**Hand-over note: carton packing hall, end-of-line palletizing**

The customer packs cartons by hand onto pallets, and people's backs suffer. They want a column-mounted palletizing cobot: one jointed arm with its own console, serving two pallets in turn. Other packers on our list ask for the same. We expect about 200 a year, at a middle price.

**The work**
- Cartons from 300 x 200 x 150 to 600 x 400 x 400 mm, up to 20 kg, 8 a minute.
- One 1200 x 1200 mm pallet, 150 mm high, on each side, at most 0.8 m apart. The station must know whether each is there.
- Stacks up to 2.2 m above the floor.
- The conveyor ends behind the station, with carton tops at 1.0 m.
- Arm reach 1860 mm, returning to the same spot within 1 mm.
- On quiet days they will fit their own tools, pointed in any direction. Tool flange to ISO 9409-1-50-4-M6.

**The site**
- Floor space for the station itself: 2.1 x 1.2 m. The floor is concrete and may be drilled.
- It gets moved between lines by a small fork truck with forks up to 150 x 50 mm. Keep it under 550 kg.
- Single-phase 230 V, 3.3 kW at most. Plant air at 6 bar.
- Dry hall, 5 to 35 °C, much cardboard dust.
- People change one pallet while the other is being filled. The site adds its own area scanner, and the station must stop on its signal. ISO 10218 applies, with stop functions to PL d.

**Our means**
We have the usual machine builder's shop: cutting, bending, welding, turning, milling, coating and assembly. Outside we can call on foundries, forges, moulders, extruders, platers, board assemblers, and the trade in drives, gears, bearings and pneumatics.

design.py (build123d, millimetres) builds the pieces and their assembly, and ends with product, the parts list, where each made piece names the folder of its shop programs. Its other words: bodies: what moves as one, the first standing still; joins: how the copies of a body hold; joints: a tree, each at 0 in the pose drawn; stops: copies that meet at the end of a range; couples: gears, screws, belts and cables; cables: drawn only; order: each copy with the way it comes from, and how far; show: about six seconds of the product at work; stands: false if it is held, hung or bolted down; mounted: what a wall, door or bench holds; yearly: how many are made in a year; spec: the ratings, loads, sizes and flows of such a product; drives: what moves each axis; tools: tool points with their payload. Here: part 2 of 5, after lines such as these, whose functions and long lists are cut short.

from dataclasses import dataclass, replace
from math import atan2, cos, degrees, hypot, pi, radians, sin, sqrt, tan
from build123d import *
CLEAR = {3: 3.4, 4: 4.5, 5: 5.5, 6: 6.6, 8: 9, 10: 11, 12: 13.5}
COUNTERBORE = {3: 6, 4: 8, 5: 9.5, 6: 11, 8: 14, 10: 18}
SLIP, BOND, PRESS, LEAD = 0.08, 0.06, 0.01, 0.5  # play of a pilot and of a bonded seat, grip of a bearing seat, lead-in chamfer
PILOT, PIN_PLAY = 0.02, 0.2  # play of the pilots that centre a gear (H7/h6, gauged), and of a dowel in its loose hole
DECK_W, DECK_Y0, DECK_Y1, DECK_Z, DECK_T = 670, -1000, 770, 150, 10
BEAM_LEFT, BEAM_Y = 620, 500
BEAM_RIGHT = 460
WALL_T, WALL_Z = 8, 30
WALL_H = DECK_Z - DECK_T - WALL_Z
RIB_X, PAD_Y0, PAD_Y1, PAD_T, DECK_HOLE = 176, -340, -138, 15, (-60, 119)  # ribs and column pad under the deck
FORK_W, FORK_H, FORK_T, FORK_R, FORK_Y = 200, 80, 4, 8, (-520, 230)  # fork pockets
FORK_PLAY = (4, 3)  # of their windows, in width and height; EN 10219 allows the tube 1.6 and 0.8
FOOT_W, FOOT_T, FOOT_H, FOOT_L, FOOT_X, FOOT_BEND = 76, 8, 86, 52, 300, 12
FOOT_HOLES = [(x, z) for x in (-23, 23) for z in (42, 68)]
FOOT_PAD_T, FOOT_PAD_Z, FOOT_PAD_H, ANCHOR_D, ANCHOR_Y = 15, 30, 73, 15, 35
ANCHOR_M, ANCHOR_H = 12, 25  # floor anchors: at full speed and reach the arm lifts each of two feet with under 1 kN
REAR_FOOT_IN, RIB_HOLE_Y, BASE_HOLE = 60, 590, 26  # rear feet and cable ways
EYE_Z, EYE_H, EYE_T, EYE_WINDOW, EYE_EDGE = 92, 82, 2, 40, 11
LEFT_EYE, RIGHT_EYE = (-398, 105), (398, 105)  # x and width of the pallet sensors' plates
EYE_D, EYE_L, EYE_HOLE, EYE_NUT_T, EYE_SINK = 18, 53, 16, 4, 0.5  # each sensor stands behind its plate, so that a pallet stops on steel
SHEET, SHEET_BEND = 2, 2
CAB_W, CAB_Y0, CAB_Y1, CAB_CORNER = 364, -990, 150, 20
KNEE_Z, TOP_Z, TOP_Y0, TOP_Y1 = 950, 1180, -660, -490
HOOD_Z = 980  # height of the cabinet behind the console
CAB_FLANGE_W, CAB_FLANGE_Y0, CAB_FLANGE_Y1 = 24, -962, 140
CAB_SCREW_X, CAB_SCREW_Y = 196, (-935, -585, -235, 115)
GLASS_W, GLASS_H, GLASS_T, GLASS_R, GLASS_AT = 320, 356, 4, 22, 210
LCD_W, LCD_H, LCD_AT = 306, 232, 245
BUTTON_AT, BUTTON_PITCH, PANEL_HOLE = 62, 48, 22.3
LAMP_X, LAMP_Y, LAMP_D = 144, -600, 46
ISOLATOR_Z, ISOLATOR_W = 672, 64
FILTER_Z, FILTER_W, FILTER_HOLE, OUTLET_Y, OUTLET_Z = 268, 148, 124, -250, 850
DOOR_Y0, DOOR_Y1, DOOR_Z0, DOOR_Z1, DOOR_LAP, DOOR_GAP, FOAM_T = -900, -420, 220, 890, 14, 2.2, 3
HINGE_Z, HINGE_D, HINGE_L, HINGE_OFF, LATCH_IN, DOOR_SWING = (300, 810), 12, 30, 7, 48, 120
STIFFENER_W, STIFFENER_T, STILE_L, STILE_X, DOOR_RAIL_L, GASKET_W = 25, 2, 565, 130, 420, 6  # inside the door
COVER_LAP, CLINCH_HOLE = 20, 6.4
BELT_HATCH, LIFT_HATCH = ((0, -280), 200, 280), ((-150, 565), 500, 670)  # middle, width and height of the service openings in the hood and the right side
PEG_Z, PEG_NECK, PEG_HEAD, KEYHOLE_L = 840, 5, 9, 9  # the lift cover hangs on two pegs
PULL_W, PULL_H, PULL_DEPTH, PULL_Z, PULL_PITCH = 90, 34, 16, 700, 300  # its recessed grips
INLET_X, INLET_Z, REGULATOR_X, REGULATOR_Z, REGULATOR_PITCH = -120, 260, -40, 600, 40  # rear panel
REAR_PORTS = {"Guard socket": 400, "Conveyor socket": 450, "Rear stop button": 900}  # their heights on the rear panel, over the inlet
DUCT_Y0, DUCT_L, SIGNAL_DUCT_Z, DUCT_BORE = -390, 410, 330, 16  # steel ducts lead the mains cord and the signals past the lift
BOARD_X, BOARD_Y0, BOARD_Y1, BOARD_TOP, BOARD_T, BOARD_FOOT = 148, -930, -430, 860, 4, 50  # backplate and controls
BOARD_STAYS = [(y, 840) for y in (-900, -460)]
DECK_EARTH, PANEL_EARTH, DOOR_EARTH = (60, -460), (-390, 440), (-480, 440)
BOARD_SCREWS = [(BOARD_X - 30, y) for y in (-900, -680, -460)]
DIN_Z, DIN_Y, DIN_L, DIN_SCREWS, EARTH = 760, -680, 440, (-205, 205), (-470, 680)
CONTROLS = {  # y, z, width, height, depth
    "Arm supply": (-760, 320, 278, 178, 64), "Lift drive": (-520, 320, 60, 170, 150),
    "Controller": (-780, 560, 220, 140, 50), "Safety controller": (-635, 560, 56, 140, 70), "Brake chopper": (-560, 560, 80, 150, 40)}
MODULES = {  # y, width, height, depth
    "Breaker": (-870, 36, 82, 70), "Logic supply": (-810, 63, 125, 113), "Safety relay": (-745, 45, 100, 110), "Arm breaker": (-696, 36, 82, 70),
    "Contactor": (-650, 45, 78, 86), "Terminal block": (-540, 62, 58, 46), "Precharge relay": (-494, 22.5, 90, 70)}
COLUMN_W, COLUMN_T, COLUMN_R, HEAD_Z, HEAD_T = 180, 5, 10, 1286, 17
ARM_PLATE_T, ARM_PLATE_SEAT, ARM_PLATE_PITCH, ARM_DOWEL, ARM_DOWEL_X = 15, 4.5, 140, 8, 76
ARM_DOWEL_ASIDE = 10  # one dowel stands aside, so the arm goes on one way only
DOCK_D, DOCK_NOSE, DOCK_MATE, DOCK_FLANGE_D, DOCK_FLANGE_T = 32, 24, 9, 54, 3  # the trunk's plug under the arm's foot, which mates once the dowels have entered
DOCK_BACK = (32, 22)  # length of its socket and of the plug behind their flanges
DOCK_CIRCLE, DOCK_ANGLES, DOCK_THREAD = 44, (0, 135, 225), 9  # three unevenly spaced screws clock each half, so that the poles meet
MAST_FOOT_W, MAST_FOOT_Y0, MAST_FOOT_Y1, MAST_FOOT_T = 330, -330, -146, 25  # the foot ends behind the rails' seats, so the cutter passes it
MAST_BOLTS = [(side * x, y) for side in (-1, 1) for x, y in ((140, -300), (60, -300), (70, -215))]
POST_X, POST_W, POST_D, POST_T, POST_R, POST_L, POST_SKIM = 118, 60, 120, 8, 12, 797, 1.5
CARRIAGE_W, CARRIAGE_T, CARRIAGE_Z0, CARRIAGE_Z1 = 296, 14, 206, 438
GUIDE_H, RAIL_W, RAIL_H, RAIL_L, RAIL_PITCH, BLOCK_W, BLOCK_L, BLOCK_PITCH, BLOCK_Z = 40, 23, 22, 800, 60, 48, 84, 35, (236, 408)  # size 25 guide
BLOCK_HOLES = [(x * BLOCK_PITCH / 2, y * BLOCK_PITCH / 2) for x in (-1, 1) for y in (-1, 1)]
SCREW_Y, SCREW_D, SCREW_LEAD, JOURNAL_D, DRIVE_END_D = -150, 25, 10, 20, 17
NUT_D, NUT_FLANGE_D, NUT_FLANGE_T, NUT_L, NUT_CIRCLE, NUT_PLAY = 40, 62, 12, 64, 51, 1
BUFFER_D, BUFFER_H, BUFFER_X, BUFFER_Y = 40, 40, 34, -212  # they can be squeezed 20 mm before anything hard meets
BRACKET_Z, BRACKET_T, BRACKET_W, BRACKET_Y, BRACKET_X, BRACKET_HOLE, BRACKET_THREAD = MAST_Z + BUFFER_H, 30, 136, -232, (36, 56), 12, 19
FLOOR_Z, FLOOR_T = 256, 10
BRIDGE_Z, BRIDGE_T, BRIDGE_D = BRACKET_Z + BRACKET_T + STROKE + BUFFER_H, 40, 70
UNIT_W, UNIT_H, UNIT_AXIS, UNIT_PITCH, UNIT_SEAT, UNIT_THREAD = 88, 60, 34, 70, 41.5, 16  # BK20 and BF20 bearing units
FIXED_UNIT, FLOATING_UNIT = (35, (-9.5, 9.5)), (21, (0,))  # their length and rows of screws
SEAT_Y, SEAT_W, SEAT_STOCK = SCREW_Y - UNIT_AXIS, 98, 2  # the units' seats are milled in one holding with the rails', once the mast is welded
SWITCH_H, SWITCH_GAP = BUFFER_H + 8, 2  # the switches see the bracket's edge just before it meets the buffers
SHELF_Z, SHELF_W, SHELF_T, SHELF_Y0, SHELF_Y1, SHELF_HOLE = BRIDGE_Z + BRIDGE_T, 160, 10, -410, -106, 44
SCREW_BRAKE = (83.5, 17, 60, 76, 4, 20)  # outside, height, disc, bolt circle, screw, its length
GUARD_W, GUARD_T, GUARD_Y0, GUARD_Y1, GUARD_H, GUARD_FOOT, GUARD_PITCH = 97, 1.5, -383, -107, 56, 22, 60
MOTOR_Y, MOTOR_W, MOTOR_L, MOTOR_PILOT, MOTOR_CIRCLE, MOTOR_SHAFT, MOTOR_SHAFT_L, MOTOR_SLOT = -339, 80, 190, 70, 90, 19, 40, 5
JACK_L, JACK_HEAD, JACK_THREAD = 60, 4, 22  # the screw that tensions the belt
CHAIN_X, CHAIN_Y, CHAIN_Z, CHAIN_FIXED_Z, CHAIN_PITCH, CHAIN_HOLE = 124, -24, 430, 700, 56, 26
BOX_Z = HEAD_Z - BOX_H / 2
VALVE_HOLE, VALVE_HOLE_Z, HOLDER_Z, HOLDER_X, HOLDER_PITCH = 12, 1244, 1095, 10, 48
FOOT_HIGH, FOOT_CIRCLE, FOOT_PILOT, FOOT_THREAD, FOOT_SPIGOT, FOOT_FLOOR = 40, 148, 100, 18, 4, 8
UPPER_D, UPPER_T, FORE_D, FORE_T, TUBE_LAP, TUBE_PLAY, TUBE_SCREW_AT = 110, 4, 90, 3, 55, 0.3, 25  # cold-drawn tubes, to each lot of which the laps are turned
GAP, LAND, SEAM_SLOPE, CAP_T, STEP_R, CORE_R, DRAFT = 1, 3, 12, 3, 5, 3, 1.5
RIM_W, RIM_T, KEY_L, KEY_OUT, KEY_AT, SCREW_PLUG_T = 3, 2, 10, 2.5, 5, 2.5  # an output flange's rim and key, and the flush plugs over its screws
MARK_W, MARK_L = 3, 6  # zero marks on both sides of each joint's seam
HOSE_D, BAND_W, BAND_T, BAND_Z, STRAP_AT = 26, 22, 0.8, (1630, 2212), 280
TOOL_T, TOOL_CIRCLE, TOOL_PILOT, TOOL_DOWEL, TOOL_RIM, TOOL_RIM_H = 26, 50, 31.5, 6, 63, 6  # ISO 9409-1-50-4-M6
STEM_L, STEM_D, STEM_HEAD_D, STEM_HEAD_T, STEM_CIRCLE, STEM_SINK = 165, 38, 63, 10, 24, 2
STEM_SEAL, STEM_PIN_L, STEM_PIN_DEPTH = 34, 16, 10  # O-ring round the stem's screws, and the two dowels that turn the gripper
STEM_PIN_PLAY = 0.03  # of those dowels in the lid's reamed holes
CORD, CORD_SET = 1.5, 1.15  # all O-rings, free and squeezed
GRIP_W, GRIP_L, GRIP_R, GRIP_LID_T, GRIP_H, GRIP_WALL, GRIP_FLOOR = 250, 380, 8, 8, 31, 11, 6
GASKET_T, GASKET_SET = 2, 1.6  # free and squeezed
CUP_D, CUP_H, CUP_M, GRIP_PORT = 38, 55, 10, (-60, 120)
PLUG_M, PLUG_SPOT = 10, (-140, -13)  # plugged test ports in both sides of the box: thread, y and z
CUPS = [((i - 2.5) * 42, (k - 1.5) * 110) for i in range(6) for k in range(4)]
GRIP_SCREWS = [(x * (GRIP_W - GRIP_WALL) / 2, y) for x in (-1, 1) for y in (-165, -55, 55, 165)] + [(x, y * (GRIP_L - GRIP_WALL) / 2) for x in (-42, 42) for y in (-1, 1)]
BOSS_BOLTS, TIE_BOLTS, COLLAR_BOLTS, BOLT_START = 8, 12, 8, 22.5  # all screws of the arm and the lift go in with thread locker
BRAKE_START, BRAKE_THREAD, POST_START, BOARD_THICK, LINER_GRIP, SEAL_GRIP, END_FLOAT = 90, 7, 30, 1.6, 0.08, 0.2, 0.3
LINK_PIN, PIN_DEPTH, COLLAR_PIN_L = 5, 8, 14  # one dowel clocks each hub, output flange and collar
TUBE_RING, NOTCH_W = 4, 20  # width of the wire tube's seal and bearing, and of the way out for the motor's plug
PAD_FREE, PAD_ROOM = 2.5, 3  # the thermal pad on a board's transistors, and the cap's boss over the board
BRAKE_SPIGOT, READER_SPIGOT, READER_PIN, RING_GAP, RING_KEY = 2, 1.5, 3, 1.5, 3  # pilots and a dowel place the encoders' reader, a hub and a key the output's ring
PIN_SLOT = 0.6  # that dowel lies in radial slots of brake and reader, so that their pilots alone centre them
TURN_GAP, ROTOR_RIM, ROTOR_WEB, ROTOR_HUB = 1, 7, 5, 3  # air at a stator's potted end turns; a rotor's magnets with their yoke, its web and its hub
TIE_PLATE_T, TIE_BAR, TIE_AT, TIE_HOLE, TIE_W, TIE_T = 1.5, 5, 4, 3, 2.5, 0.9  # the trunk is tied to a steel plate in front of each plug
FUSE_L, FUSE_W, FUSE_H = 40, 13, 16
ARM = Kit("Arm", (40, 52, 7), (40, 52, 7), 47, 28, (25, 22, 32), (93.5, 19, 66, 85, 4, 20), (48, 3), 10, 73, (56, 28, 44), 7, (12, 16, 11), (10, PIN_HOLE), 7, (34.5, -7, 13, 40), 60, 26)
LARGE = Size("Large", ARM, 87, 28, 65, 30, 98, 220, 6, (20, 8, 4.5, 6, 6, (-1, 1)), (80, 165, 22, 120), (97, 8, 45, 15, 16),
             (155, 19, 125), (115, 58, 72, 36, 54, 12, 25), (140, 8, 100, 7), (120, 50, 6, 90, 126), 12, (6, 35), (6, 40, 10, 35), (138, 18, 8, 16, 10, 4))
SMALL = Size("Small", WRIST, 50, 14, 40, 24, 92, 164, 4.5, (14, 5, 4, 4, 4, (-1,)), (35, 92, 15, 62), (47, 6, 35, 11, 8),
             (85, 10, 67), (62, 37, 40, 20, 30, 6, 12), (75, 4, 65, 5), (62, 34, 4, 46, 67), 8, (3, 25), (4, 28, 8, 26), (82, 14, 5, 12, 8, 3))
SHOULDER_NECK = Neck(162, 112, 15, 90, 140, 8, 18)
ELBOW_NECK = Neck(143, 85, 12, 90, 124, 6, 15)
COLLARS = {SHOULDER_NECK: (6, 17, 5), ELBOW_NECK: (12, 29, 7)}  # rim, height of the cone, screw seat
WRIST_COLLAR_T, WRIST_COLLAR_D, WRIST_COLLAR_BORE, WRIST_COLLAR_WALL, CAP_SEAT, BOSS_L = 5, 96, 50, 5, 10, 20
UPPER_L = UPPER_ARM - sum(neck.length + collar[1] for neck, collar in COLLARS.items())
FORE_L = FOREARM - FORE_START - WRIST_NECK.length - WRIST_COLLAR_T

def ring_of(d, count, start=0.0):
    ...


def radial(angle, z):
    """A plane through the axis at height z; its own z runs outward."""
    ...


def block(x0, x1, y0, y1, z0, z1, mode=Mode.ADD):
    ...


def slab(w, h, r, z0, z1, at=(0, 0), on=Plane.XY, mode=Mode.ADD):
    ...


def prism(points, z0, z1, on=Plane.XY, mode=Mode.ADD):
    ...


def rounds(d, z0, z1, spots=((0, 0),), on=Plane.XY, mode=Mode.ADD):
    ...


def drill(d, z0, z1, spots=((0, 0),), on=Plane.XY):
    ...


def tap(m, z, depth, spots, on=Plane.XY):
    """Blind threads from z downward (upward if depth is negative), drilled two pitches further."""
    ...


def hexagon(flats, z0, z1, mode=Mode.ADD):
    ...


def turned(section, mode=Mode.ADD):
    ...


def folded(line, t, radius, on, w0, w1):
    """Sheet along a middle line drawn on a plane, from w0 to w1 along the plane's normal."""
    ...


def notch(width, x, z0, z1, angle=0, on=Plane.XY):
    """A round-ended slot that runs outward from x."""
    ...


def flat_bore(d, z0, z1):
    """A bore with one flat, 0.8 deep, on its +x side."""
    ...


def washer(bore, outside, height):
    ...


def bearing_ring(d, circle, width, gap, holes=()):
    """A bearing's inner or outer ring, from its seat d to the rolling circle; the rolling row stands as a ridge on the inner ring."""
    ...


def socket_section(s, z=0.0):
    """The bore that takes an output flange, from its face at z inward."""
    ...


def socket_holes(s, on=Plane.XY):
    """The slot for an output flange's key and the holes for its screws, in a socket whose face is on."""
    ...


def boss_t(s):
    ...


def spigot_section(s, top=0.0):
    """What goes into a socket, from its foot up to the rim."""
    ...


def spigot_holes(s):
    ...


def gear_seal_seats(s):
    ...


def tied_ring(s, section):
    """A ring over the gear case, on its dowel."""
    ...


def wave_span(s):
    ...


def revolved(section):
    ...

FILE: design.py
def cable_tie(k):
    """Round the trunk and through the tie plate; its origin is the socket's."""
    r, z, top = (k.trunk - SEAL_GRIP) / 2, k.plug[2] / 2, k.plate_post + TIE_PLATE_T
    with BuildPart() as p:
        for grow, mode in ((TIE_T, Mode.ADD), (0, Mode.SUBTRACT)):
            rounds(2 * (r + grow), TIE_AT - TIE_W / 2, TIE_AT + TIE_W / 2, [(0, z)], Plane.YZ, mode)
            block(TIE_AT - TIE_W / 2, TIE_AT + TIE_W / 2, -r - grow, r + grow, z, top + grow, mode)
        block(TIE_AT - 2.2, TIE_AT + 2.2, -2, 2, top, top + 3)
    return p.part


def screw_plug(s):
    r = COUNTERBORE[s.spigot[2]] / 2 + SEAL_GRIP
    return revolved([(0, -SCREW_PLUG_T), (r, -SCREW_PLUG_T, LEAD), (r, 0), (0, 0)])


def gap_ring(s):
    """Face seal round the land; its lip is pressed 0.6 by the bearing's outer ring."""
    r = s.land_d / 2 - SEAL_GRIP
    return revolved([(r, 0), (r + 7, 0), (r + 7, LAND + 0.6), (r + 3.5, LAND + 0.6), (r + 2.5, LAND - 0.5), (r, LAND - 0.5)])


def shaft_seal(k):
    return washer(k.bearing[0] - SEAL_GRIP, k.seal_d + SEAL_GRIP, 4)


def tube_seal(k):
    return washer(k.tube[0] - SEAL_GRIP, k.tube[2] + SEAL_GRIP, TUBE_RING)


def thermal_pad(k):
    with BuildPart() as p:
        slab(*k.pad[2:], 2, -PAD_FREE, 0, k.pad[:2])
    return p.part


def fuse_holder():
    with BuildPart() as p:
        slab(FUSE_W, FUSE_L, 2, -FUSE_H, 0, ARM.pad[:2])
    return p.part


def liner(s):
    """Keeps the trunk from chafing in the hub's throat and the wire tube."""
    return washer(s.kit.tube[1] - 1, s.kit.tube[1] + LINER_GRIP, s.tube_top + 1 - s.throat_z)


def race_ring(s, outer):
    holes = [(s.tie[1], s.tie_holes), (s.hold[0], s.hold_holes), (s.pins[0], s.lower_pin)] if outer else [(CLEAR[s.hub[1]], s.hub_holes), (LINK_PIN + PIN_PLAY, s.hub_pin)]
    return bearing_ring(s.race[outer], s.race[3], s.race[2], 1, holes)


def circular_spline(s):
    bore, pilot, outside = s.cup[0] / 2 + 0.05, s.ring[2] / 2, s.ring[0] / 2
    low, floor = gear_seal_seats(s)[1] + CORD_SET, gear_seal_seats(s)[2]
    return tied_ring(s, [(bore, low), (pilot - PILOT / 2, low, 0.3), (pilot - PILOT / 2, s.ring_z), (outside, s.ring_z, LEAD), (outside, s.gear_top, LEAD), (pilot, s.gear_top), (pilot, floor), (bore, floor)])


def flexspline(s):
    outside, z = s.cup[0] / 2, s.hub_top
    with BuildPart() as p:
        turned([(s.cup[3] / 2, z), (s.cup[2] / 2, z), (s.cup[2] / 2, z + 1), (outside, z + 1, 1), (outside, s.gear_top - 3.5), (outside - 1, s.gear_top - 3.5), (outside - 1, z + 2, 0.5),
                (s.cup[2] / 2, z + 2), (s.cup[2] / 2, z + boss_t(s)), (s.cup[3] / 2, z + boss_t(s))])
        drill(CLEAR[s.cup[5]], z, s.gear_top, ring_of(s.cup[4], BOSS_BOLTS))
    return p.part


def wave_generator(s):
    z0, z1 = wave_span(s)
    outside = s.cup[0] / 2 - 1.05
    with BuildPart() as p:
        turned([(0, z0), (outside, z0, LEAD), (outside, z1, LEAD), (0.75 * outside, z1), (0.75 * outside, z1 - 3), (s.kit.seat / 2 + 4, z1 - 3), (s.kit.seat / 2 + 4, z1), (0, z1)])
        flat_bore(s.kit.seat, z0, z1)
    return p.part


def stator(s):
    outside, bore, turns = s.motor[0] / 2, s.motor[3] / 2 + 0.7, s.motor[2]
    return revolved([(bore + 1, s.stator_z, 1), (outside - 3, s.stator_z, 1), (outside - 3, s.stator_z + turns), (outside, s.stator_z + turns), (outside, s.stator_top - turns), (outside - 3, s.stator_top - turns),
                     (outside - 3, s.stator_top, 1), (bore + 1, s.stator_top, 1), (bore, s.stator_top - turns), (bore, s.stator_z + turns)])


def rotor(s):
    """A ring of magnets on its yoke; in the arm's motors a web joins it to the hub."""
    z0, z1, bore, outside = s.stator_z + s.motor[2], s.stator_top - s.motor[2], (s.kit.rotor_seat + BOND) / 2, s.motor[3] / 2
    hub, rim, depth = bore + ROTOR_HUB, outside - ROTOR_RIM, (z1 - z0 - ROTOR_WEB) / 2
    with BuildPart() as p:
        turned([(bore, z0, 0.3), (outside, z0), (outside, z1), (bore, z1, 0.3)])
        for z in (z0, z1 - depth) if rim > hub else ():
            turned([(hub, z), (rim, z), (rim, z + depth), (hub, z + depth)], Mode.SUBTRACT)
    return p.part


def brake_body(brake, shaft):
    outside, height, disc, circle, m, length = brake
    with BuildPart() as p:
        rounds(outside, 0, height)
        drill(shaft + 5, 0, height)
        drill(disc + 1, 3.9, 8.1)
        drill(CLEAR[m], 0, height, ring_of(circle, 3, BRAKE_START))
        drill(3.5 * m, height - m - 0.5, height, ring_of(circle, 3, BRAKE_START))
    return p.part


def pin_slot(k, height):
    with BuildSketch() as slot, Locations(*k.reader_pin):
        SlotCenterToCenter(PIN_SLOT, READER_PIN + PILOT)
    extrude(slot.sketch, height, mode=Mode.SUBTRACT)


def joint_brake(k):
    """Centred on the motor case; a spigot on its back centres the encoders' reader, and one dowel clocks both."""
    height = k.brake[1]
    with BuildPart() as p:
        add(brake_body(k.brake, k.seat))
        turned([(k.seat / 2 + 2.5, height), ((k.reader_bore - PILOT) / 2, height), ((k.reader_bore - PILOT) / 2, height + READER_SPIGOT, 0.3), (k.seat / 2 + 2.5, height + READER_SPIGOT)])
        drill(k.brake_pilot, 0, BRAKE_SPIGOT + 0.5)
        pin_slot(k, height)
        drill(3, height - 6, height, k.posts)
    return p.part


def brake_disc(brake, shaft):
    with BuildPart() as p:
        rounds(brake[2], 4, 8)
        rounds(shaft + 4, 4, brake[1] + 2)
        flat_bore(shaft, 4, brake[1] + 2)
    return p.part


def encoder_reader(k):
    inner = k.reader_bore / 2
    with BuildPart() as p:
        rounds(k.reader_d, 0, 2)
        drill(2 * inner, 0, 2)
        block(inner, inner + 8, -7, 7, 2, 3.5 + 2 * k.ring[1])
        drill(3.2, 0, 2, k.posts)
        pin_slot(k, 2)
    return p.part


def rotor_ring(k):
    """Stands on the hub of the brake's disc."""
    with BuildPart() as p:
        add(washer(k.seat - BOND - PRESS, *k.ring))
        block(k.seat / 2 - 0.8, k.seat / 2 + 1, -7, 7, 0, k.ring[1])
    return p.part


def output_ring(k):
    """Its hub stands on the inner ring of the wire tube's bearing, and its key lies in the tube's notch."""
    bore = (k.tube[0] - PILOT - PRESS) / 2
    with BuildPart() as p:
        turned([(bore, 0), (bore + 1, 0), (bore + 1, RING_GAP), (k.ring[0] / 2, RING_GAP), (k.ring[0] / 2, RING_GAP + k.ring[1]), (bore, RING_GAP + k.ring[1])])
        block(k.tube[1] / 2 + 0.1, bore + 1, (PILOT - RING_KEY) / 2, (RING_KEY - PILOT) / 2, RING_GAP, RING_GAP + k.ring[1])
    return p.part


# ---- Links
ARM_FOOT_HOLES, ARM_FOOT_PIN, FOOT_PIN_DEPTH = ring_of(FOOT_CIRCLE, 8, BOLT_START), ring_of(FOOT_CIRCLE, 1, 90), 10
DOCK_HOLES = [ring_of(DOCK_CIRCLE, 1, angle)[0] for angle in DOCK_ANGLES]


def arm_foot_section():
    s, z, socket = LARGE, FOOT_HIGH, socket_section(LARGE, FOOT_HIGH)
    bore, spigot, hole, floor = s.race[0] / 2, (FOOT_PILOT - SLIP) / 2, DOCK_D / 2, FOOT_FLOOR - FOOT_SPIGOT
    return [(hole, -FOOT_SPIGOT, LEAD), (spigot, -FOOT_SPIGOT, LEAD), (spigot, 0), (s.r, 0, LEAD), (s.r, z, LEAD), *socket, (bore, socket[-1][1], LEAD), (bore, floor), (hole, floor, LEAD)]


def make_arm_foot():
    with BuildPart() as p:
        turned(arm_foot_section())
        tap(10, 0, -FOOT_THREAD, ARM_FOOT_HOLES)
        drill(ARM_DOWEL, 0, FOOT_PIN_DEPTH, ARM_FOOT_PIN)
        drill(4, -FOOT_SPIGOT, FOOT_FLOOR - FOOT_SPIGOT, DOCK_HOLES)
        socket_holes(LARGE, Plane.XY.offset(FOOT_HIGH))
        notch(MARK_W, LARGE.r, FOOT_HIGH - MARK_L, FOOT_HIGH, 90)
    return p.part


def dock_half(plug):
    """Either half of the connector between arm and column."""
    mouth, shell = ARM_PLATE_T - FOOT_SPIGOT - DOCK_FLANGE_T, (DOCK_D - SLIP) / 2
    with BuildPart() as p:
        turned([(0, -DOCK_BACK[plug]), (10, -DOCK_BACK[plug], 2), (10, 12 - DOCK_BACK[plug]), (shell, 12 - DOCK_BACK[plug], 1), (shell, 0), (0, 0)])
        rounds(DOCK_FLANGE_D, 0, DOCK_FLANGE_T)
        drill(CLEAR[4], 0, DOCK_FLANGE_T, DOCK_HOLES)
        if plug:
            turned([(0, 0), (DOCK_NOSE / 2, 0), (DOCK_NOSE / 2, mouth + DOCK_MATE, 1.5), (0, mouth + DOCK_MATE)])
        else:
            drill(DOCK_NOSE + 0.6, DOCK_FLANGE_T - DOCK_MATE - 0.5, DOCK_FLANGE_T)
    return p.part


def collar_section(neck):
    rim, cone, _ = COLLARS[neck]
    pilot, spigot, bore = (neck.pilot - SLIP) / 2, (UPPER_D - 2 * UPPER_T - TUBE_PLAY) / 2, neck.pilot / 2 - 4
    return [(bore, -5, LEAD), (pilot, -5, LEAD), (pilot, 0), (neck.d / 2, 0, LEAD), (neck.d / 2, rim), (UPPER_D / 2 + 3, cone), (spigot, cone), (spigot, cone + TUBE_LAP, 1),
            (spigot - 5, cone + TUBE_LAP, LEAD), (spigot - 5, 10), (bore, 10)]


def collar(neck):
    _, cone, seat = COLLARS[neck]
    with BuildPart() as p:
        turned(collar_section(neck))
        drill(CLEAR[neck.screw], 0, cone, neck.holes)
        drill(COUNTERBORE[neck.screw], seat, cone, neck.holes)
        drill(LINK_PIN + PIN_PLAY, 0, COLLAR_PIN_L - PIN_DEPTH + 0.5, neck.pin)
        drill(5, -UPPER_D, UPPER_D, [(0, cone + TUBE_SCREW_AT)], Plane.XZ)
    return p.part


def make_shoulder_collar():
    return collar(SHOULDER_NECK)


def make_elbow_collar():
    return collar(ELBOW_NECK)


def make_upper_tube():
    with BuildPart() as p:
        add(washer(UPPER_D - 2 * UPPER_T, UPPER_D, UPPER_L))
        drill(CLEAR[5], -UPPER_D, UPPER_D, [(0, TUBE_SCREW_AT), (0, UPPER_L - TUBE_SCREW_AT)], Plane.XZ)
    return p.part


def make_forearm_tube():
    with BuildPart() as p:
        add(washer(FORE_D - 2 * FORE_T, FORE_D, FORE_L))
        drill(3, -FORE_D, FORE_D, [(0, TUBE_LAP - TUBE_SCREW_AT)], Plane.YZ)
        drill(CLEAR[5], -FORE_D, FORE_D, [(0, FORE_L - TUBE_SCREW_AT)], Plane.YZ)
    return p.part


def wrist_collar_section():
    lap, bore, end = (FORE_D - 2 * FORE_T - TUBE_PLAY) / 2, WRIST_COLLAR_BORE / 2, WRIST_COLLAR_T + TUBE_LAP
    return [(bore, -SMALL.spigot[1], 1), *spigot_section(SMALL, 0.2), (WRIST_COLLAR_D / 2, 0.2, LEAD), (WRIST_COLLAR_D / 2, WRIST_COLLAR_T, 1), (lap, WRIST_COLLAR_T), (lap, end, 1),
            (lap - WRIST_COLLAR_WALL, end, LEAD), (lap - WRIST_COLLAR_WALL, 0), (bore, 0, 1)]


def make_wrist_collar():
    """Bonded in the forearm tube; the wrist goes on it as on an output flange."""
    with BuildPart() as p:
        turned(wrist_collar_section())
        spigot_holes(SMALL)
        drill(5, -FORE_D, FORE_D, [(0, WRIST_COLLAR_T + TUBE_SCREW_AT)], Plane.YZ)
    return p.part


def tool_flange_section():
    r, socket = SMALL.r - 1, socket_section(SMALL)
    return [(TOOL_PILOT / 2, -TOOL_T, LEAD), (TOOL_RIM / 2, -TOOL_T, LEAD), (TOOL_RIM / 2, TOOL_RIM_H - TOOL_T), (r, TOOL_RIM_H - TOOL_T, 2), (r, 0, LEAD), *socket, (TOOL_PILOT / 2, socket[-1][1])]


def make_tool_flange():
    with BuildPart() as p:
        turned(tool_flange_section())
        socket_holes(SMALL)
        notch(MARK_W, SMALL.r - 1, -MARK_L, 0, 90)
        drill(6, -TOOL_T, 0, ring_of(TOOL_CIRCLE, 4, 45))
        drill(TOOL_DOWEL, -TOOL_T, 7 - TOOL_T, ring_of(TOOL_CIRCLE, 1))
    return p.part


def stem_section():
    pilot, low = (TOOL_PILOT - SLIP) / 2, -STEM_L - STEM_SINK
    return [(0, low), (STEM_SEAL / 2, low), (STEM_SEAL / 2, low + CORD_SET), (STEM_D / 2, low + CORD_SET), (STEM_D / 2, -STEM_HEAD_T),
            (STEM_HEAD_D / 2, -STEM_HEAD_T, LEAD), (STEM_HEAD_D / 2, 0, LEAD), (pilot, 0), (pilot, 4, LEAD), (0, 4)]


def make_gripper_stem():
    with BuildPart() as p:
        turned(stem_section())
        drill(CLEAR[6], -STEM_HEAD_T, 0, ring_of(TOOL_CIRCLE, 4, 45))
        drill(TOOL_DOWEL + 0.1, -STEM_HEAD_T, 0, ring_of(TOOL_CIRCLE, 1))
        tap(6, -STEM_L - STEM_SINK, -16, ring_of(STEM_CIRCLE, 4, 45))
        drill(TOOL_DOWEL, -STEM_L - STEM_SINK, STEM_PIN_DEPTH - STEM_L - STEM_SINK, ring_of(STEM_CIRCLE, 2))
    return p.part


def make_vacuum_lid():
    with BuildPart() as p:
        slab(GRIP_W, GRIP_L, GRIP_R, -GRIP_LID_T, 0)
        drill(STEM_D + 0.1, -STEM_SINK, 0)
        drill(CLEAR[6], -GRIP_LID_T, 0, ring_of(STEM_CIRCLE, 4, 45))
        drill(TOOL_DOWEL + STEM_PIN_PLAY, -GRIP_LID_T, 0, ring_of(STEM_CIRCLE, 2, 90))
        drill(CLEAR[5], -GRIP_LID_T, 0, GRIP_SCREWS)
        drill(20, -GRIP_LID_T, 0, [GRIP_PORT])
    return p.part


def make_vacuum_gasket():
    with BuildPart() as p:
        slab(GRIP_W, GRIP_L, GRIP_R, 0, GASKET_T)
        slab(GRIP_W - 2 * GRIP_WALL, GRIP_L - 2 * GRIP_WALL, GRIP_WALL, 0, GASKET_T, mode=Mode.SUBTRACT)
        drill(CLEAR[5], 0, GASKET_T, GRIP_SCREWS)
    return p.part


def make_vacuum_box():
    with BuildPart() as p:
        slab(GRIP_W, GRIP_L, GRIP_R, -GRIP_H, 0)
        slab(GRIP_W - 2 * GRIP_WALL, GRIP_L - 2 * GRIP_WALL, GRIP_WALL, GRIP_FLOOR - GRIP_H, 0, mode=Mode.SUBTRACT)
        drill(CUP_M, -GRIP_H, GRIP_FLOOR - GRIP_H, CUPS)
        tap(5, 0, 13, GRIP_SCREWS)
        drill(PLUG_M, -GRIP_W, GRIP_W, [PLUG_SPOT], Plane.YZ)
    return p.part


def suction_cup():
    """Bellows cup on a threaded stem."""
    r = CUP_D / 2
    folds = [(r - 7 * (k % 2 == 0), -20 - 6.5 * k) for k in range(5)]
    return revolved([(2.5, GRIP_FLOOR), (CUP_M / 2, GRIP_FLOOR), (CUP_M / 2, 0), (8, 0), (8, -8), (11, -11), *folds, (r, 1 - CUP_H), (r, -CUP_H), (r - 1.5, -CUP_H),
                     *[(x - 2.5, z) for x, z in folds[::-1]], (2.5, -14)])


def port_plug():
    with BuildPart() as p:
        turned([(0, -8), (PLUG_M / 2, -8, LEAD), (PLUG_M / 2, 0), (7, 0), (7, 1.5), (0, 1.5)])
        hexagon(13, 1.5, 9)
    return p.part


def hose_fitting():
    return revolved([(7, -GRIP_LID_T), (10, -GRIP_LID_T), (10, 0), (16, 0), (16, 12, 1), (17, 12), (17, 34, 1), (7, 34)])


def hose_clip(foot):
    """The eye of a hose holder: the hose runs along z, and the eye stands out along -y from foot."""
    centre = -foot - 5 - HOSE_D / 2
    prism([(-17, -foot), (17, -foot), (17, centre), (-17, centre)], -BAND_W / 2, BAND_W / 2)
    rounds(HOSE_D + 8, -BAND_W / 2, BAND_W / 2, [(0, centre)])
    drill(HOSE_D + 0.5, -BAND_W, BAND_W, [(0, centre)])


def hose_band(d):
    with BuildPart() as p:
        rounds(d + 2 * BAND_T, -BAND_W / 2, BAND_W / 2)
        for x in (-1, 1):
            block(x * 17, x * 27, -d / 2 - 6, -d / 2 + 8, -BAND_W / 2, BAND_W / 2)
            rounds(7, x * 27, x * 31, [(-d / 2 - 1.5, 0)], Plane.YZ)
            buckle = radial(x * 42 - 90, 0)
            slab(BAND_W - 6, 11, 1, d / 2 - 1, d / 2 + 4, on=buckle)
            drill(5, d / 2 + 2, d / 2 + 4, on=buckle)
        block(-17, 17, -d / 2 - BAND_T, -d / 2 + 8, -BAND_W / 2, BAND_W / 2)
        drill(d, -BAND_W, BAND_W)
    return p.part


def band_holder(d):
    with BuildPart() as p:
        hose_clip(d / 2 + BAND_T)
    return p.part


def wall_holder():
    with BuildPart() as p:
        hose_clip(4)
        block(-HOLDER_PITCH / 2 - 7, HOLDER_PITCH / 2 + 7, -4, 0, -BAND_W / 2, BAND_W / 2)
        drill(CLEAR[5], 0, 4, [(x * HOLDER_PITCH / 2, 0) for x in (-1, 1)], Plane.XZ)
    return p.part


# ---- Base
def make_deck_plate():
    w = DECK_W / 2
    with BuildPart() as p:
        prism([(-w, DECK_Y0), (w, DECK_Y0), (w, BEAM_Y), (BEAM_RIGHT, BEAM_Y), (BEAM_RIGHT, DECK_Y1), (-BEAM_LEFT, DECK_Y1), (-BEAM_LEFT, BEAM_Y), (-w, BEAM_Y)], 0, DECK_T)
        drill(CLEAR[12], 0, DECK_T, MAST_BOLTS)
        drill(6, 0, DECK_T, CAB_SCREWS + BOARD_SCREWS)
        drill(4, 0, DECK_T, [DECK_EARTH])
        drill(BASE_HOLE, 0, DECK_T, [DECK_HOLE])
    return p.part


def wall(x0, x1, forks=False):
    """An upright plate of the base; its y is the height above the floor. The base is welded upside down, so the fork pockets lie on their windows' upper edges."""
    with BuildPart() as p:
        block(x0, x1, WALL_Z, WALL_Z + WALL_H, 0, WALL_T)
        for y in FORK_Y if forks else ():
            slab(FORK_W + FORK_PLAY[0], FORK_H + FORK_PLAY[1], FORK_R - 2, 0, WALL_T, (y, WALL_Z + (WALL_H - FORK_PLAY[1]) / 2), mode=Mode.SUBTRACT)
    return p.part


def make_front_wall():
    return wall(-DECK_W / 2, DECK_W / 2)


def make_rear_wall():
    return wall(-BEAM_LEFT, BEAM_RIGHT)


def make_side_wall():
    return wall(DECK_Y0 + WALL_T, BEAM_Y, True)


def make_spine_rib():
    with BuildPart() as p:
        add(wall(DECK_Y0 + WALL_T, DECK_Y1 - WALL_T, True))
        drill(BASE_HOLE, 0, WALL_T, [(RIB_HOLE_Y, EYE_Z)])
    return p.part


def make_cross_rib():
    return wall(-RIB_X, RIB_X)


def make_beam_end():
    return wall(BEAM_Y + WALL_T, DECK_Y1 - WALL_T)


def eye_screws(eye):
    return [(k * (eye[1] / 2 - EYE_EDGE), -k * (EYE_H / 2 - EYE_EDGE)) for k in (-1, 1)]


def beam_wall(x0, x1, eye):
    with BuildPart() as p:
        add(wall(x0, x1))
        drill(EYE_WINDOW, 0, WALL_T, [(eye[0], EYE_Z)])
        drill(5, 0, WALL_T, [(eye[0] + x, EYE_Z + z) for x, z in eye_screws(eye)])
    return p.part


def make_beam_wall():
    return beam_wall(-BEAM_LEFT, -RIB_X - WALL_T, LEFT_EYE)


def make_short_beam_wall():
    return beam_wall(RIB_X + WALL_T, BEAM_RIGHT, RIGHT_EYE)


def box_tube(w, h, t, r, length):
    with BuildPart() as p:
        slab(w, h, r, 0, length)
        slab(w - 2 * t, h - 2 * t, r - t, 0, length, mode=Mode.SUBTRACT)
    return p.part


def make_fork_pocket():
    return box_tube(FORK_W, FORK_H, FORK_T, FORK_R, DECK_W)


def make_column_pad():
    with BuildPart() as p:
        block(-RIB_X, RIB_X, PAD_Y0, PAD_Y1, 0, PAD_T)
        drill(12, 0, PAD_T, MAST_BOLTS)
    return p.part


def make_foot_pad():
    with BuildPart() as p:
        slab(FOOT_W - 6, FOOT_PAD_H, 3, 0, FOOT_PAD_T, (0, FOOT_PAD_Z + FOOT_PAD_H / 2))
        drill(10, 0, FOOT_PAD_T, FOOT_HOLES)
    return p.part


FOOT_LINE = [(-FOOT_T / 2, FOOT_H), (-FOOT_T / 2, FOOT_T / 2), (-FOOT_L, FOOT_T / 2)]


def make_foot_bracket():
    with BuildPart() as p:
        folded(FOOT_LINE, FOOT_T, FOOT_BEND, Plane.YZ, -FOOT_W / 2, FOOT_W / 2)
        drill(CLEAR[10], 0, FOOT_T, FOOT_HOLES, Plane.XZ)
        drill(ANCHOR_D, 0, FOOT_T, [(0, -ANCHOR_Y)])
    return p.part


def floor_anchor():
    """Wedge anchor; its 70 mm in the concrete are left out"""
    return revolved([(0, 0), (ANCHOR_M / 2, 0), (ANCHOR_M / 2, ANCHOR_H, 1), (0, ANCHOR_H)])


def make_sensor_plate():
    with BuildPart() as p:
        slab(LEFT_EYE[1], EYE_H, 3, 0, EYE_T)
        drill(EYE_HOLE, 0, EYE_T)
        drill(CLEAR[5], 0, EYE_T, eye_screws(LEFT_EYE))
    return p.part

# ---- Cabinet
CAB_SCREWS = [(x * CAB_SCREW_X, y) for x in (-1, 1) for y in CAB_SCREW_Y]
INNER = CAB_W / 2 - SHEET
SLOPE = atan2(TOP_Z - SHEET / 2 - KNEE_Z, TOP_Y0 - CAB_Y0)
SLOPE_PLANE = Plane((0, CAB_Y0, KNEE_Z), x_dir=(1, 0, 0), z_dir=(0, -sin(SLOPE), cos(SLOPE))).offset(SHEET / 2)
SIDE_Y0 = CAB_Y0 + SHEET / 2 + CAB_CORNER + SHEET / 2 * sqrt(0.5)
WING_X = INNER + SHEET / 2 - CAB_CORNER
FRONT_LINE = [(-WING_X - CAB_CORNER, CAB_Y0 + SHEET / 2 + CAB_CORNER), (-WING_X, CAB_Y0 + SHEET / 2), (WING_X, CAB_Y0 + SHEET / 2), (WING_X + CAB_CORNER, CAB_Y0 + SHEET / 2 + CAB_CORNER)]
CONSOLE_LINE = [(CAB_Y0, KNEE_Z), (TOP_Y0, TOP_Z - SHEET / 2), (TOP_Y1 - SHEET / 2, TOP_Z - SHEET / 2), (TOP_Y1 - SHEET / 2, HOOD_Z - SHEET)]
HOOD_LINE = [(TOP_Y1, HOOD_Z - SHEET / 2), (CAB_Y1 - SHEET / 2, HOOD_Z - SHEET / 2), (CAB_Y1 - SHEET / 2, DECK_Z)]
BOARD_LINE = [(BOARD_X, BOARD_TOP), (BOARD_X, DECK_Z + BOARD_T / 2), (BOARD_X - BOARD_FOOT, DECK_Z + BOARD_T / 2)]
BUTTONS = [((k - 2) * BUTTON_PITCH, BUTTON_AT) for k in range(5)]
LAMPS = [(x * LAMP_X, LAMP_Y) for x in (-1, 1)]
DOOR_X, LATCH_Y, LATCH_Z = -CAB_W / 2 - DOOR_GAP, DOOR_Y0 + LATCH_IN, (DOOR_Z0 + DOOR_Z1) / 2
REAR_SCREWS = [(REGULATOR_X + x * REGULATOR_PITCH / 2, REGULATOR_Z) for x in (-1, 1)] + [(CHAIN_X + x * CHAIN_PITCH / 2, CHAIN_FIXED_Z) for x in (-1, 1)]
PEGS = [(LIFT_HATCH[0][0] + y * (LIFT_HATCH[1] + COVER_LAP) / 2, PEG_Z) for y in (-1, 1)]
PULLS = [(LIFT_HATCH[0][0] + y * PULL_PITCH / 2, PULL_Z) for y in (-1, 1)]
DUCT_X, DUCT_Y1 = STIFFENER_W / 2 - INNER, DUCT_Y0 + DUCT_L


def hatch_screws(hatch):
    """At the corners, and in the middle of sides over 400 long."""
    (u, v), w, h = hatch
    return [(u + i * (w + COVER_LAP) / 2, v + k * (h + COVER_LAP) / 2) for i in (-1, 0, 1) for k in (-1, 0, 1) if i * k or (i or k) and min(w, h) > 400]


def open_hatch(hatch, z0, on):
    slab(*hatch[1:], 8, z0, z0 + SHEET, hatch[0], on, Mode.SUBTRACT)
    drill(CLINCH_HOLE, z0, z0 + SHEET, hatch_screws(hatch), on)


def cover(hatch):
    with BuildPart() as p:
        slab(hatch[1] + 2 * COVER_LAP, hatch[2] + 2 * COVER_LAP, 6, 0, SHEET, hatch[0])
        drill(CLEAR[6], 0, SHEET, hatch_screws(hatch))
    return p.part


def make_belt_cover():
    """Over the guard of the belt, its pulleys and the nuts of the lift motor."""
    return cover(BELT_HATCH)


def make_lift_cover():
    """Beside the motor, rails, ball nut, limit switches and cable chain."""
    with BuildPart() as p:
        add(cover(LIFT_HATCH))
        with BuildSketch() as keyholes, Locations(*[(y, z - KEYHOLE_L / 2) for y, z in PEGS]):
            SlotCenterToCenter(KEYHOLE_L, PEG_NECK + 0.5, rotation=90)
        extrude(keyholes.sketch, SHEET, mode=Mode.SUBTRACT)
        drill(PEG_HEAD + 1, 0, SHEET, [(y, z - KEYHOLE_L) for y, z in PEGS])
        for spot in PULLS:
            slab(PULL_W, PULL_H, 2, 0, SHEET, spot, mode=Mode.SUBTRACT)
    return p.part


def cover_peg():
    """Self-clinching keyhole stud."""
    top, shank = SHEET + 0.3, (CLINCH_HOLE + 0.1) / 2
    return revolved([(0, -SHEET), (shank, -SHEET), (shank, 0), (PEG_NECK / 2, 0), (PEG_NECK / 2, top), (PEG_HEAD / 2, top), (PEG_HEAD / 2, top + 2, LEAD), (0, top + 2)])


def barbs(half, t, width):
    """Two catches behind a panel t thick, at the sides of its opening."""
    for x in (-1, 1):
        prism([(x * (half - 1), -t), (x * (half + 0.6), -t), (x * (half - 1), -t - 8)], -width / 2, width / 2, Plane.XZ)


def flush_pull():
    with BuildPart() as p:
        slab(PULL_W + 12, PULL_H + 12, 6, 0, 2)
        slab(PULL_W - 0.4, PULL_H - 0.4, 3, -PULL_DEPTH, 0)
        barbs(PULL_W / 2, SHEET, 16)
        slab(PULL_W - 4, PULL_H - 4, 2, 2 - PULL_DEPTH, 2, mode=Mode.SUBTRACT)
    return p.part


def make_cable_duct():
    return box_tube(STIFFENER_W, STIFFENER_W, STIFFENER_T, 2 * STIFFENER_T, DUCT_L)


def duct_bush():
    inside = STIFFENER_W - 2 * STIFFENER_T + SEAL_GRIP
    with BuildPart() as p:
        slab(inside, inside, STIFFENER_T, -8, 0)
        slab(STIFFENER_W - 1, STIFFENER_W - 1, 2 * STIFFENER_T, 0, 3)
        drill(DUCT_BORE, -8, 3)
    return p.part


def side_line(side):
    x, z = side * (INNER + SHEET / 2), DECK_Z + SHEET / 2
    return [(x, HOOD_Z), (x, z), (side * (CAB_W / 2 + CAB_FLANGE_W), z)]


def side_panel(side):
    knee, low = SLOPE_PLANE.origin, DECK_Z + SHEET + SHEET_BEND
    with BuildPart() as p:
        folded(side_line(side), SHEET, SHEET_BEND, Plane.XZ, -CAB_FLANGE_Y1, -CAB_FLANGE_Y0)
        fillet(p.edges().filter_by(Axis.Z).group_by(Axis.X)[-1 if side > 0 else 0], 10)
        prism([(SIDE_Y0, low), (CAB_Y1, low), (CAB_Y1, HOOD_Z), (TOP_Y1, HOOD_Z), (TOP_Y1, TOP_Z), (knee.Y + (TOP_Z - knee.Z) / tan(SLOPE), TOP_Z),
               (SIDE_Y0, knee.Z + (SIDE_Y0 - knee.Y) * tan(SLOPE))], side * INNER, side * CAB_W / 2, Plane.YZ)
        drill(CLEAR[6], DECK_Z, low, [(side * CAB_SCREW_X, y) for y in CAB_SCREW_Y])
        if side < 0:
            slab(DOOR_Y1 - DOOR_Y0 - 2 * DOOR_LAP, DOOR_Z1 - DOOR_Z0 - 2 * DOOR_LAP, 8, -CAB_W / 2, -INNER, ((DOOR_Y0 + DOOR_Y1) / 2, LATCH_Z), Plane.YZ, Mode.SUBTRACT)
            slab(FILTER_HOLE, FILTER_HOLE, 1, -CAB_W / 2, -INNER, (OUTLET_Y, OUTLET_Z), Plane.YZ, Mode.SUBTRACT)
        else:
            open_hatch(LIFT_HATCH, INNER, Plane.YZ)
            drill(CLINCH_HOLE, INNER, CAB_W / 2, PEGS, Plane.YZ)
            drill(CLEAR[5], INNER, CAB_W / 2, BOARD_STAYS, Plane.YZ)
    return p.part


def make_left_panel():
    return side_panel(-1)


def make_right_panel():
    return side_panel(1)


def make_front_panel():
    top, wing = KNEE_Z - 1, CAB_CORNER * sqrt(2)
    with BuildPart() as p:
        folded(FRONT_LINE, SHEET, SHEET_BEND, Plane.XY, DECK_Z, top)
        for x in (-1, 1):
            on = Plane((x * WING_X, CAB_Y0 + SHEET / 2, top), x_dir=(x, 1, 0), z_dir=(1, -x, 0))
            prism([(2, 0), (wing, 0), (wing, (CAB_CORNER - 1.5) * tan(SLOPE))], -SHEET / 2, SHEET / 2, on)
        drill(PANEL_HOLE, -CAB_Y0 - SHEET, -CAB_Y0, [(0, ISOLATOR_Z)], Plane.XZ)
        slab(FILTER_HOLE, FILTER_HOLE, 1, -CAB_Y0 - SHEET, -CAB_Y0, (0, FILTER_Z), Plane.XZ, Mode.SUBTRACT)
    return p.part


def make_console_top():
    with BuildPart() as p:
        folded(CONSOLE_LINE, SHEET, SHEET_BEND, Plane.YZ, -INNER, INNER)
        for x in (-1, 1):
            prism([(x * (WING_X + 1), 0), (x * INNER, 0), (x * INNER, (INNER - WING_X - 1) / cos(SLOPE))], -SHEET - 1, 1, SLOPE_PLANE, Mode.SUBTRACT)
        slab(LCD_W + 2, LCD_H + 2, 2, -SHEET, 0, (0, LCD_AT), SLOPE_PLANE, Mode.SUBTRACT)
        drill(PANEL_HOLE, -SHEET, 0, BUTTONS, SLOPE_PLANE)
        drill(PANEL_HOLE, TOP_Z - SHEET, TOP_Z, LAMPS)
    return p.part


def make_rear_hood():
    with BuildPart() as p:
        folded(HOOD_LINE, SHEET, SHEET_BEND, Plane.YZ, -INNER, INNER)
        slab(COLUMN_W + 6, COLUMN_W + 6, COLUMN_R, HOOD_Z - SHEET, HOOD_Z, mode=Mode.SUBTRACT)
        open_hatch(BELT_HATCH, HOOD_Z - SHEET, Plane.XY)
        drill(20.3, -CAB_Y1, SHEET - CAB_Y1, [(INLET_X, INLET_Z)], Plane.XZ)
        drill(PANEL_HOLE, -CAB_Y1, SHEET - CAB_Y1, [(INLET_X, z) for z in REAR_PORTS.values()], Plane.XZ)
        drill(CLEAR[5], -CAB_Y1, SHEET - CAB_Y1, REAR_SCREWS, Plane.XZ)
    return p.part


def make_door():
    with BuildPart() as p:
        slab(DOOR_Y1 - DOOR_Y0, DOOR_Z1 - DOOR_Z0, 6, 0, SHEET)
        drill(PANEL_HOLE, 0, SHEET, [((DOOR_Y1 - DOOR_Y0) / 2 - LATCH_IN, 0)])
    return p.part


def make_door_rail():
    return box_tube(STIFFENER_W, STIFFENER_W, STIFFENER_T, 2 * STIFFENER_T, DOOR_RAIL_L)


def make_door_stile():
    return box_tube(STIFFENER_W, STIFFENER_W, STIFFENER_T, 2 * STIFFENER_T, STILE_L)


def make_door_gasket():
    """Soft open-cell polyurethane, 0.04 MPa: squeezed by a quarter, it puts under 150 N on the latch."""
    w, h = DOOR_Y1 - DOOR_Y0 - DOOR_LAP, DOOR_Z1 - DOOR_Z0 - DOOR_LAP
    with BuildPart() as p:
        slab(w + GASKET_W, h + GASKET_W, 8 + GASKET_W, 0, FOAM_T)
        slab(w - GASKET_W, h - GASKET_W, 8, 0, FOAM_T, mode=Mode.SUBTRACT)
    return p.part


def control_screws(name):
    _, _, w, h, _ = CONTROLS[name]
    return [(x, y * (h / 2 + 8)) for x in ((-w / 2 + 20, w / 2 - 20) if w > 100 else (0,)) for y in (-1, 1)]


PLATE_SCREWS = [(CONTROLS[n][0] + x, CONTROLS[n][1] + y) for n in CONTROLS for x, y in control_screws(n)] + [(DIN_Y + y, DIN_Z) for y in DIN_SCREWS]


def make_backplate():
    with BuildPart() as p:
        folded(BOARD_LINE, BOARD_T, BOARD_T, Plane.XZ, -BOARD_Y1, -BOARD_Y0)
        drill(CLEAR[6], DECK_Z, DECK_Z + BOARD_T, BOARD_SCREWS)
        drill(4, BOARD_X - BOARD_T, BOARD_X + BOARD_T, PLATE_SCREWS + BOARD_STAYS + [EARTH], Plane.YZ)
    return p.part


def control(name):
    _, _, w, h, depth = CONTROLS[name]
    with BuildPart() as p:
        slab(w, h, 3, 0, depth)
        slab(w, h + 30, 3, 0, 2)
        drill(CLEAR[4], 0, 2, control_screws(name))
        for k in range(6):
            block(-w / 2 + 10, w / 2 - 10, -8 * k - 8, -8 * k - 5, depth - 2, depth, Mode.SUBTRACT)
    return p.part


def earth_stud(thread=BOARD_T):
    """Screwed in over a toothed washer, or on a tab that is welded on; the wire's ring lug lies under its nut."""
    with BuildPart() as p:
        rounds(4, -thread, 16)
        rounds(10, 0, 1) if thread else slab(20, 30, 2, 0, 1)
        hexagon(7, 1, 4)
        slab(8, 18, 3.9, 4, 5, (0, 5))
        hexagon(7, 5, 8)
    return p.part


def din_rail():
    """EN 60715, 35 x 7.5."""
    with BuildPart() as p:
        block(-DIN_L / 2, DIN_L / 2, -13.5, 13.5, 0, 7.5)
        block(-DIN_L / 2, DIN_L / 2, -17.5, 17.5, 6.5, 7.5)
        block(-DIN_L / 2, DIN_L / 2, -12.5, 12.5, 1, 7.5, Mode.SUBTRACT)
        drill(CLEAR[4], 0, 1, [(x, 0) for x in DIN_SCREWS])
    return p.part


def din_module(name):
    _, w, h, depth = MODULES[name]
    with BuildPart() as p:
        block(-w / 2, w / 2, -h / 2, h / 2, 3, depth)
        block(-w / 2, w / 2, -17.5, 17.5, 6.5, 7.5, Mode.SUBTRACT)
        block(-w / 2, w / 2, -16.9, 16.9, 3, 7.5, Mode.SUBTRACT)
        block(-w / 2 + 4, w / 2 - 4, -6, 6, depth, depth + 4)
    return p.part


def touch_screen():
    with BuildPart() as p:
        slab(GLASS_W, GLASS_H, GLASS_R, 0, GLASS_T, (0, GLASS_AT))
        chamfer(p.edges().group_by(Axis.Z)[-1], 1)
        slab(LCD_W, LCD_H, 2, -28, 0, (0, LCD_AT))
        drill(PANEL_HOLE, 0, GLASS_T, BUTTONS)
    return p.part


def panel_device(head, depth=40, d=22):
    """A device for a 22 mm panel hole: head is its outline above the panel."""
    return revolved([(0, -depth), (d / 2 - 1, -depth), (d / 2 - 1, -16), (d / 2, -16), (d / 2, 0), *head])


def stop_button():
    with BuildPart() as p:
        add(panel_device([(14, 0), (14, 6), (10, 6), (10, 11), (15, 11), (15, 20, 3), (0, 20)]))
        block(-1, 1, -3.5, 3.5, 6, 20, Mode.SUBTRACT)
    return p.part


def push_button():
    return panel_device([(12.5, 0), (12.5, 1), (10.5, 3), (9, 3), (9, 2), (8.5, 2), (8.5, 3), (0, 3)])


def keys():
    """The stop button's key, with its ring and two spares."""
    hang = Plane((0, -3, 31), x_dir=(1, 0, 0), z_dir=(0, -sin(radians(18)), cos(radians(18))))
    with BuildPart() as p:
        block(-1 - PRESS, 1 + PRESS, -3.5, 3.5, 6, 22)
        rounds(16, -1, 1, [(0, 29)], Plane.YZ)
        with Locations(hang.location * Pos(0, -12)):
            Torus(12, 0.9)
        for x in (-1, 1):
            rounds(13, -1, 1, [(7 * x, -27)], hang)
            slab(5, 32, 1, -1, 1, (8 * x, -46), hang)
    return p.part


def lamp_dome():
    with BuildPart() as p:
        Sphere(LAMP_D / 2)
        split(bisect_by=Plane.XY)
    return p.part


def isolator_plate():
    with BuildPart() as p:
        slab(ISOLATOR_W, ISOLATOR_W, 5, 0, 9)
        rounds(22, -14, 0)
        slab(ISOLATOR_W - 6, ISOLATOR_W - 6, 3, 7, 9, mode=Mode.SUBTRACT)
        drill(8, -14, 9)
    return p.part


def isolator_dial():
    with BuildPart() as p:
        slab(ISOLATOR_W - 6, ISOLATOR_W - 6, 3, 7, 9)
        drill(8, 7, 9)
    return p.part


def isolator_knob():
    with BuildPart() as p:
        turned([(0, -14), (4, -14, LEAD), (4, 9), (23, 9), (21, 19, 2), (0, 19)])
        prism([(-27, 0), (-17, -6.5), (24, -6.5), (24, 6.5), (-17, 6.5)], 9, 34)
    return p.part


def isolator_switch():
    with BuildPart() as p:
        slab(50, 56, 4, -62, 0)
        drill(22, -14, 0)
    return p.part


def filter_grille(depth):
    """Louvred filter that clips into a square hole."""
    with BuildPart() as p:
        slab(FILTER_W, FILTER_W, 4, 0, 7)
        slab(FILTER_HOLE - 0.4, FILTER_HOLE - 0.4, 2, -depth, 0)
        for k in range(-6, 7):
            block(-66, 66, 10 * k - 2.5, 10 * k + 2.5, 3, 7, Mode.SUBTRACT)
        drill(116, -depth, 3.5)
        barbs(FILTER_HOLE / 2, SHEET, 30)
        if depth > 30:
            rounds(46, -depth, 20 - depth)
            block(-59, 59, -3, 3, -depth, 4 - depth)
            block(-3, 3, -59, 59, -depth, 4 - depth)
    return p.part


def filter_mat():
    with BuildPart() as p:
        rounds(116, -1.5, 3.5)
    return p.part


def hinge_half(moving):
    """Weld-on lift-off hinge about z; the door lies toward -y, the cabinet toward +x."""
    with BuildPart() as p:
        if moving:
            rounds(HINGE_D, 0, HINGE_L)
            block(0, HINGE_D / 2 - SHEET, -22, 0, 0, HINGE_L)
            drill(6.1, 0, 22)
        else:
            rounds(HINGE_D, -HINGE_L, 0)
            rounds(6, 0, 20)
            block(0, HINGE_D / 2 + DOOR_GAP, -4, 18, -HINGE_L, 0)
            with Locations(Rot(0, 0, -DOOR_SWING)):
                with Locations((-3, -13, 0)):
                    Box(6, 12, 20)
                with Locations((-3, -9.5, -5)):
                    Box(6, 19, 10)
    return p.part


def latch_body():
    with BuildPart() as p:
        add(panel_device([(14, 0), (14, 9, 1.5), (0, 9)], 18))
        drill(12.1, -18, 9)
        drill(16.1, 1, 9)
    return p.part


def latch_spindle():
    """Turned by an 8 mm square cabinet key."""
    with BuildPart() as p:
        turned([(0, -18.05), (6, -18.05), (6, 1.05), (8, 1.05), (8, 2.5), (0, 2.5)])
        block(-4, 4, -4, 4, -21.5, 9)
        drill(5, -21.5, -9)
    return p.part


def latch_tongue():
    """Its ramps draw the door onto the gasket."""
    grip, tip = -2 * SHEET - DOOR_GAP, LATCH_IN - DOOR_LAP + 9
    with BuildPart() as p:
        block(-10, 28, -10, 10, -22, -18.05)
        block(24, 28, -10, 10, -22, grip - 3)
        prism([(-10, grip - 5), (10, grip - 5), (10, grip - 3), (2, grip), (-2, grip), (-10, grip - 3)], 24, tip, Plane.YZ)
        prism([(tip - 6, grip), (tip, grip - 2), (tip, grip)], -10, 10, Plane.XZ, Mode.SUBTRACT)
        block(-4.05, 4.05, -4.05, 4.05, -22, -18, Mode.SUBTRACT)
    return p.part


def gland(bore):
    with BuildPart() as p:
        turned([(bore / 2, -12), (10, -12), (10, 0), (13, 0), (13, 22, 4), (bore / 2, 22)])
        hexagon(25, 0, 6)
        drill(bore, -12, 22)
    return p.part


def regulator():
    """The plant's air hose couples to the nipple on its -x side."""
    with BuildPart() as p:
        slab(REGULATOR_PITCH + 14, 40, 3, 0, 52)
        rounds(12, -58, 0, [(0, 26)], Plane.YZ)
        drill(7.2, -58, -27, [(0, 26)], Plane.YZ)
        rounds(34, -50, 95, [(0, 30)], Plane.XZ)
        drill(5, 0, 12, [(x * REGULATOR_PITCH / 2, 0) for x in (-1, 1)])
    return p.part


def chain_end(tapped):
    """End bracket of the cable chain, which leaves toward -y; the cables are tied to a comb inside it"""
    with BuildPart() as p:
        slab(CHAIN_PITCH + 14, 50, 3, 0, 12 if tapped else 4)
        slab(40, 50, 3, 0, 50)
        block(-15, 15, -25, 25, 14, 45, Mode.SUBTRACT)
        drill(CHAIN_HOLE + 5, 0, 14)
        drill(5 if tapped else CLEAR[5], 0, 12, [(x * CHAIN_PITCH / 2, 0) for x in (-1, 1)])
    return p.part


def cable_bush(d, length, bore):
    r = d / 2
    return revolved([(bore / 2, -length, LEAD), (r + SEAL_GRIP, -length, LEAD), (r + SEAL_GRIP, 0), (r + 2, 0), (r + 2, 2), (bore / 2, 2, 1)])


# ---- Lift
NUT_HOLES = [(x, SCREW_Y + y) for x, y in ring_of(NUT_CIRCLE, 8) if abs(x) > 1]
BUFFERS = [(x * BUFFER_X, BUFFER_Y) for x in (-1, 1)]
SWITCH_Y = BRACKET_Y - SWITCH_GAP - 9
SWITCH_HOLES = [(x, SWITCH_Y) for x in (-16, 16)]
FIXED_Z, FLOATING_Z = BRIDGE_Z + BRIDGE_T / 2, DECK_Z + MAST_FOOT_T / 2 + 1
BRIDGE_Y1 = SEAT_Y + SEAT_STOCK
BRIDGE_Y0, CARRIAGE_Y = BRIDGE_Y1 - BRIDGE_D, -COLUMN_W / 2 - CARRIAGE_T
BRACKET_HOLES = [(side * x, BRACKET_Z + BRACKET_T / 2) for side in (-1, 1) for x in BRACKET_X]
BRAKE_HOLES = [(x, SCREW_Y + y) for x, y in ring_of(SCREW_BRAKE[3], 3, BRAKE_START + 180)]
JACK_Y = MOTOR_Y + MOTOR_W / 2 - 1 + JACK_HEAD
CARRIAGE_HOLES = [(side * POST_X + x, z + y) for side in (-1, 1) for z in BLOCK_Z for x, y in BLOCK_HOLES]
MOTOR_HOLES = [(x, MOTOR_Y + y) for x, y in ring_of(MOTOR_CIRCLE, 4, 45)]
COLUMN_Z, BETWEEN_POSTS = FLOOR_Z + FLOOR_T, POST_X - POST_W / 2
COLUMN_TOP = HEAD_Z - ARM_PLATE_T
COLUMN_L = COLUMN_TOP - HEAD_T - COLUMN_Z
ARM_BOLTS = [(x * ARM_PLATE_PITCH / 2, y * ARM_PLATE_PITCH / 2) for x in (-1, 1) for y in (-1, 1)]
ARM_DOWELS = [(-ARM_DOWEL_X, 0), (ARM_DOWEL_X, ARM_DOWEL_ASIDE)]
HOLDER_HOLES = [(HOLDER_X + x * HOLDER_PITCH / 2, HOLDER_Z) for x in (-1, 1)]
CHAIN_HOLES = [(CHAIN_Y + x * CHAIN_PITCH / 2, CHAIN_Z) for x in (-1, 1)]
SHELF_TOP = SHELF_Z + SHELF_T
GUARD_LINE = [(GUARD_Y0 - GUARD_FOOT, SHELF_TOP + GUARD_T / 2), (GUARD_Y0, SHELF_TOP + GUARD_T / 2), (GUARD_Y0, SHELF_TOP + GUARD_H), (GUARD_Y1, SHELF_TOP + GUARD_H), (GUARD_Y1, SHELF_TOP + 0.5)]
GUARD_SCREWS = [(x * GUARD_PITCH / 2, GUARD_Y0 - GUARD_FOOT + 8) for x in (-1, 1)]
BOX_SCREW_X, BOX_SCREW_Z = 77, 20
BOX_SCREWS = [(x * BOX_SCREW_X, BOX_Z + z * BOX_SCREW_Z) for x in (-1, 1) for z in (-1, 1)]


def unit_holes(unit, z=0.0):
    return [(x * UNIT_PITCH / 2, z + row) for x in (-1, 1) for row in unit[1]]


def unit_seat(unit, z):
    block(-SEAT_W / 2, SEAT_W / 2, SEAT_Y, BRIDGE_Y1, z - BRIDGE_T, z + BRIDGE_T, Mode.SUBTRACT)
    tap(8, -SEAT_Y, -UNIT_THREAD, unit_holes(unit, z), Plane.XZ)


def mast_foot_blank():
    with BuildPart() as p:
        slab(MAST_FOOT_W, MAST_FOOT_Y1 - MAST_FOOT_Y0, 10, 0, MAST_FOOT_T, (0, (MAST_FOOT_Y0 + MAST_FOOT_Y1) / 2))
        slab(2 * BETWEEN_POSTS - 12, -2 * BRIDGE_Y1, 8, 0, MAST_FOOT_T, mode=Mode.SUBTRACT)
        drill(CLEAR[12], 0, MAST_FOOT_T, MAST_BOLTS)
        drill(8, 0, MAST_FOOT_T, BUFFERS)
    return p.part


def make_mast_foot():
    with BuildPart() as p:
        add(mast_foot_blank())
        tap(4, MAST_FOOT_T, 9, SWITCH_HOLES)
        unit_seat(FLOATING_UNIT, FLOATING_Z - DECK_Z)
    return p.part
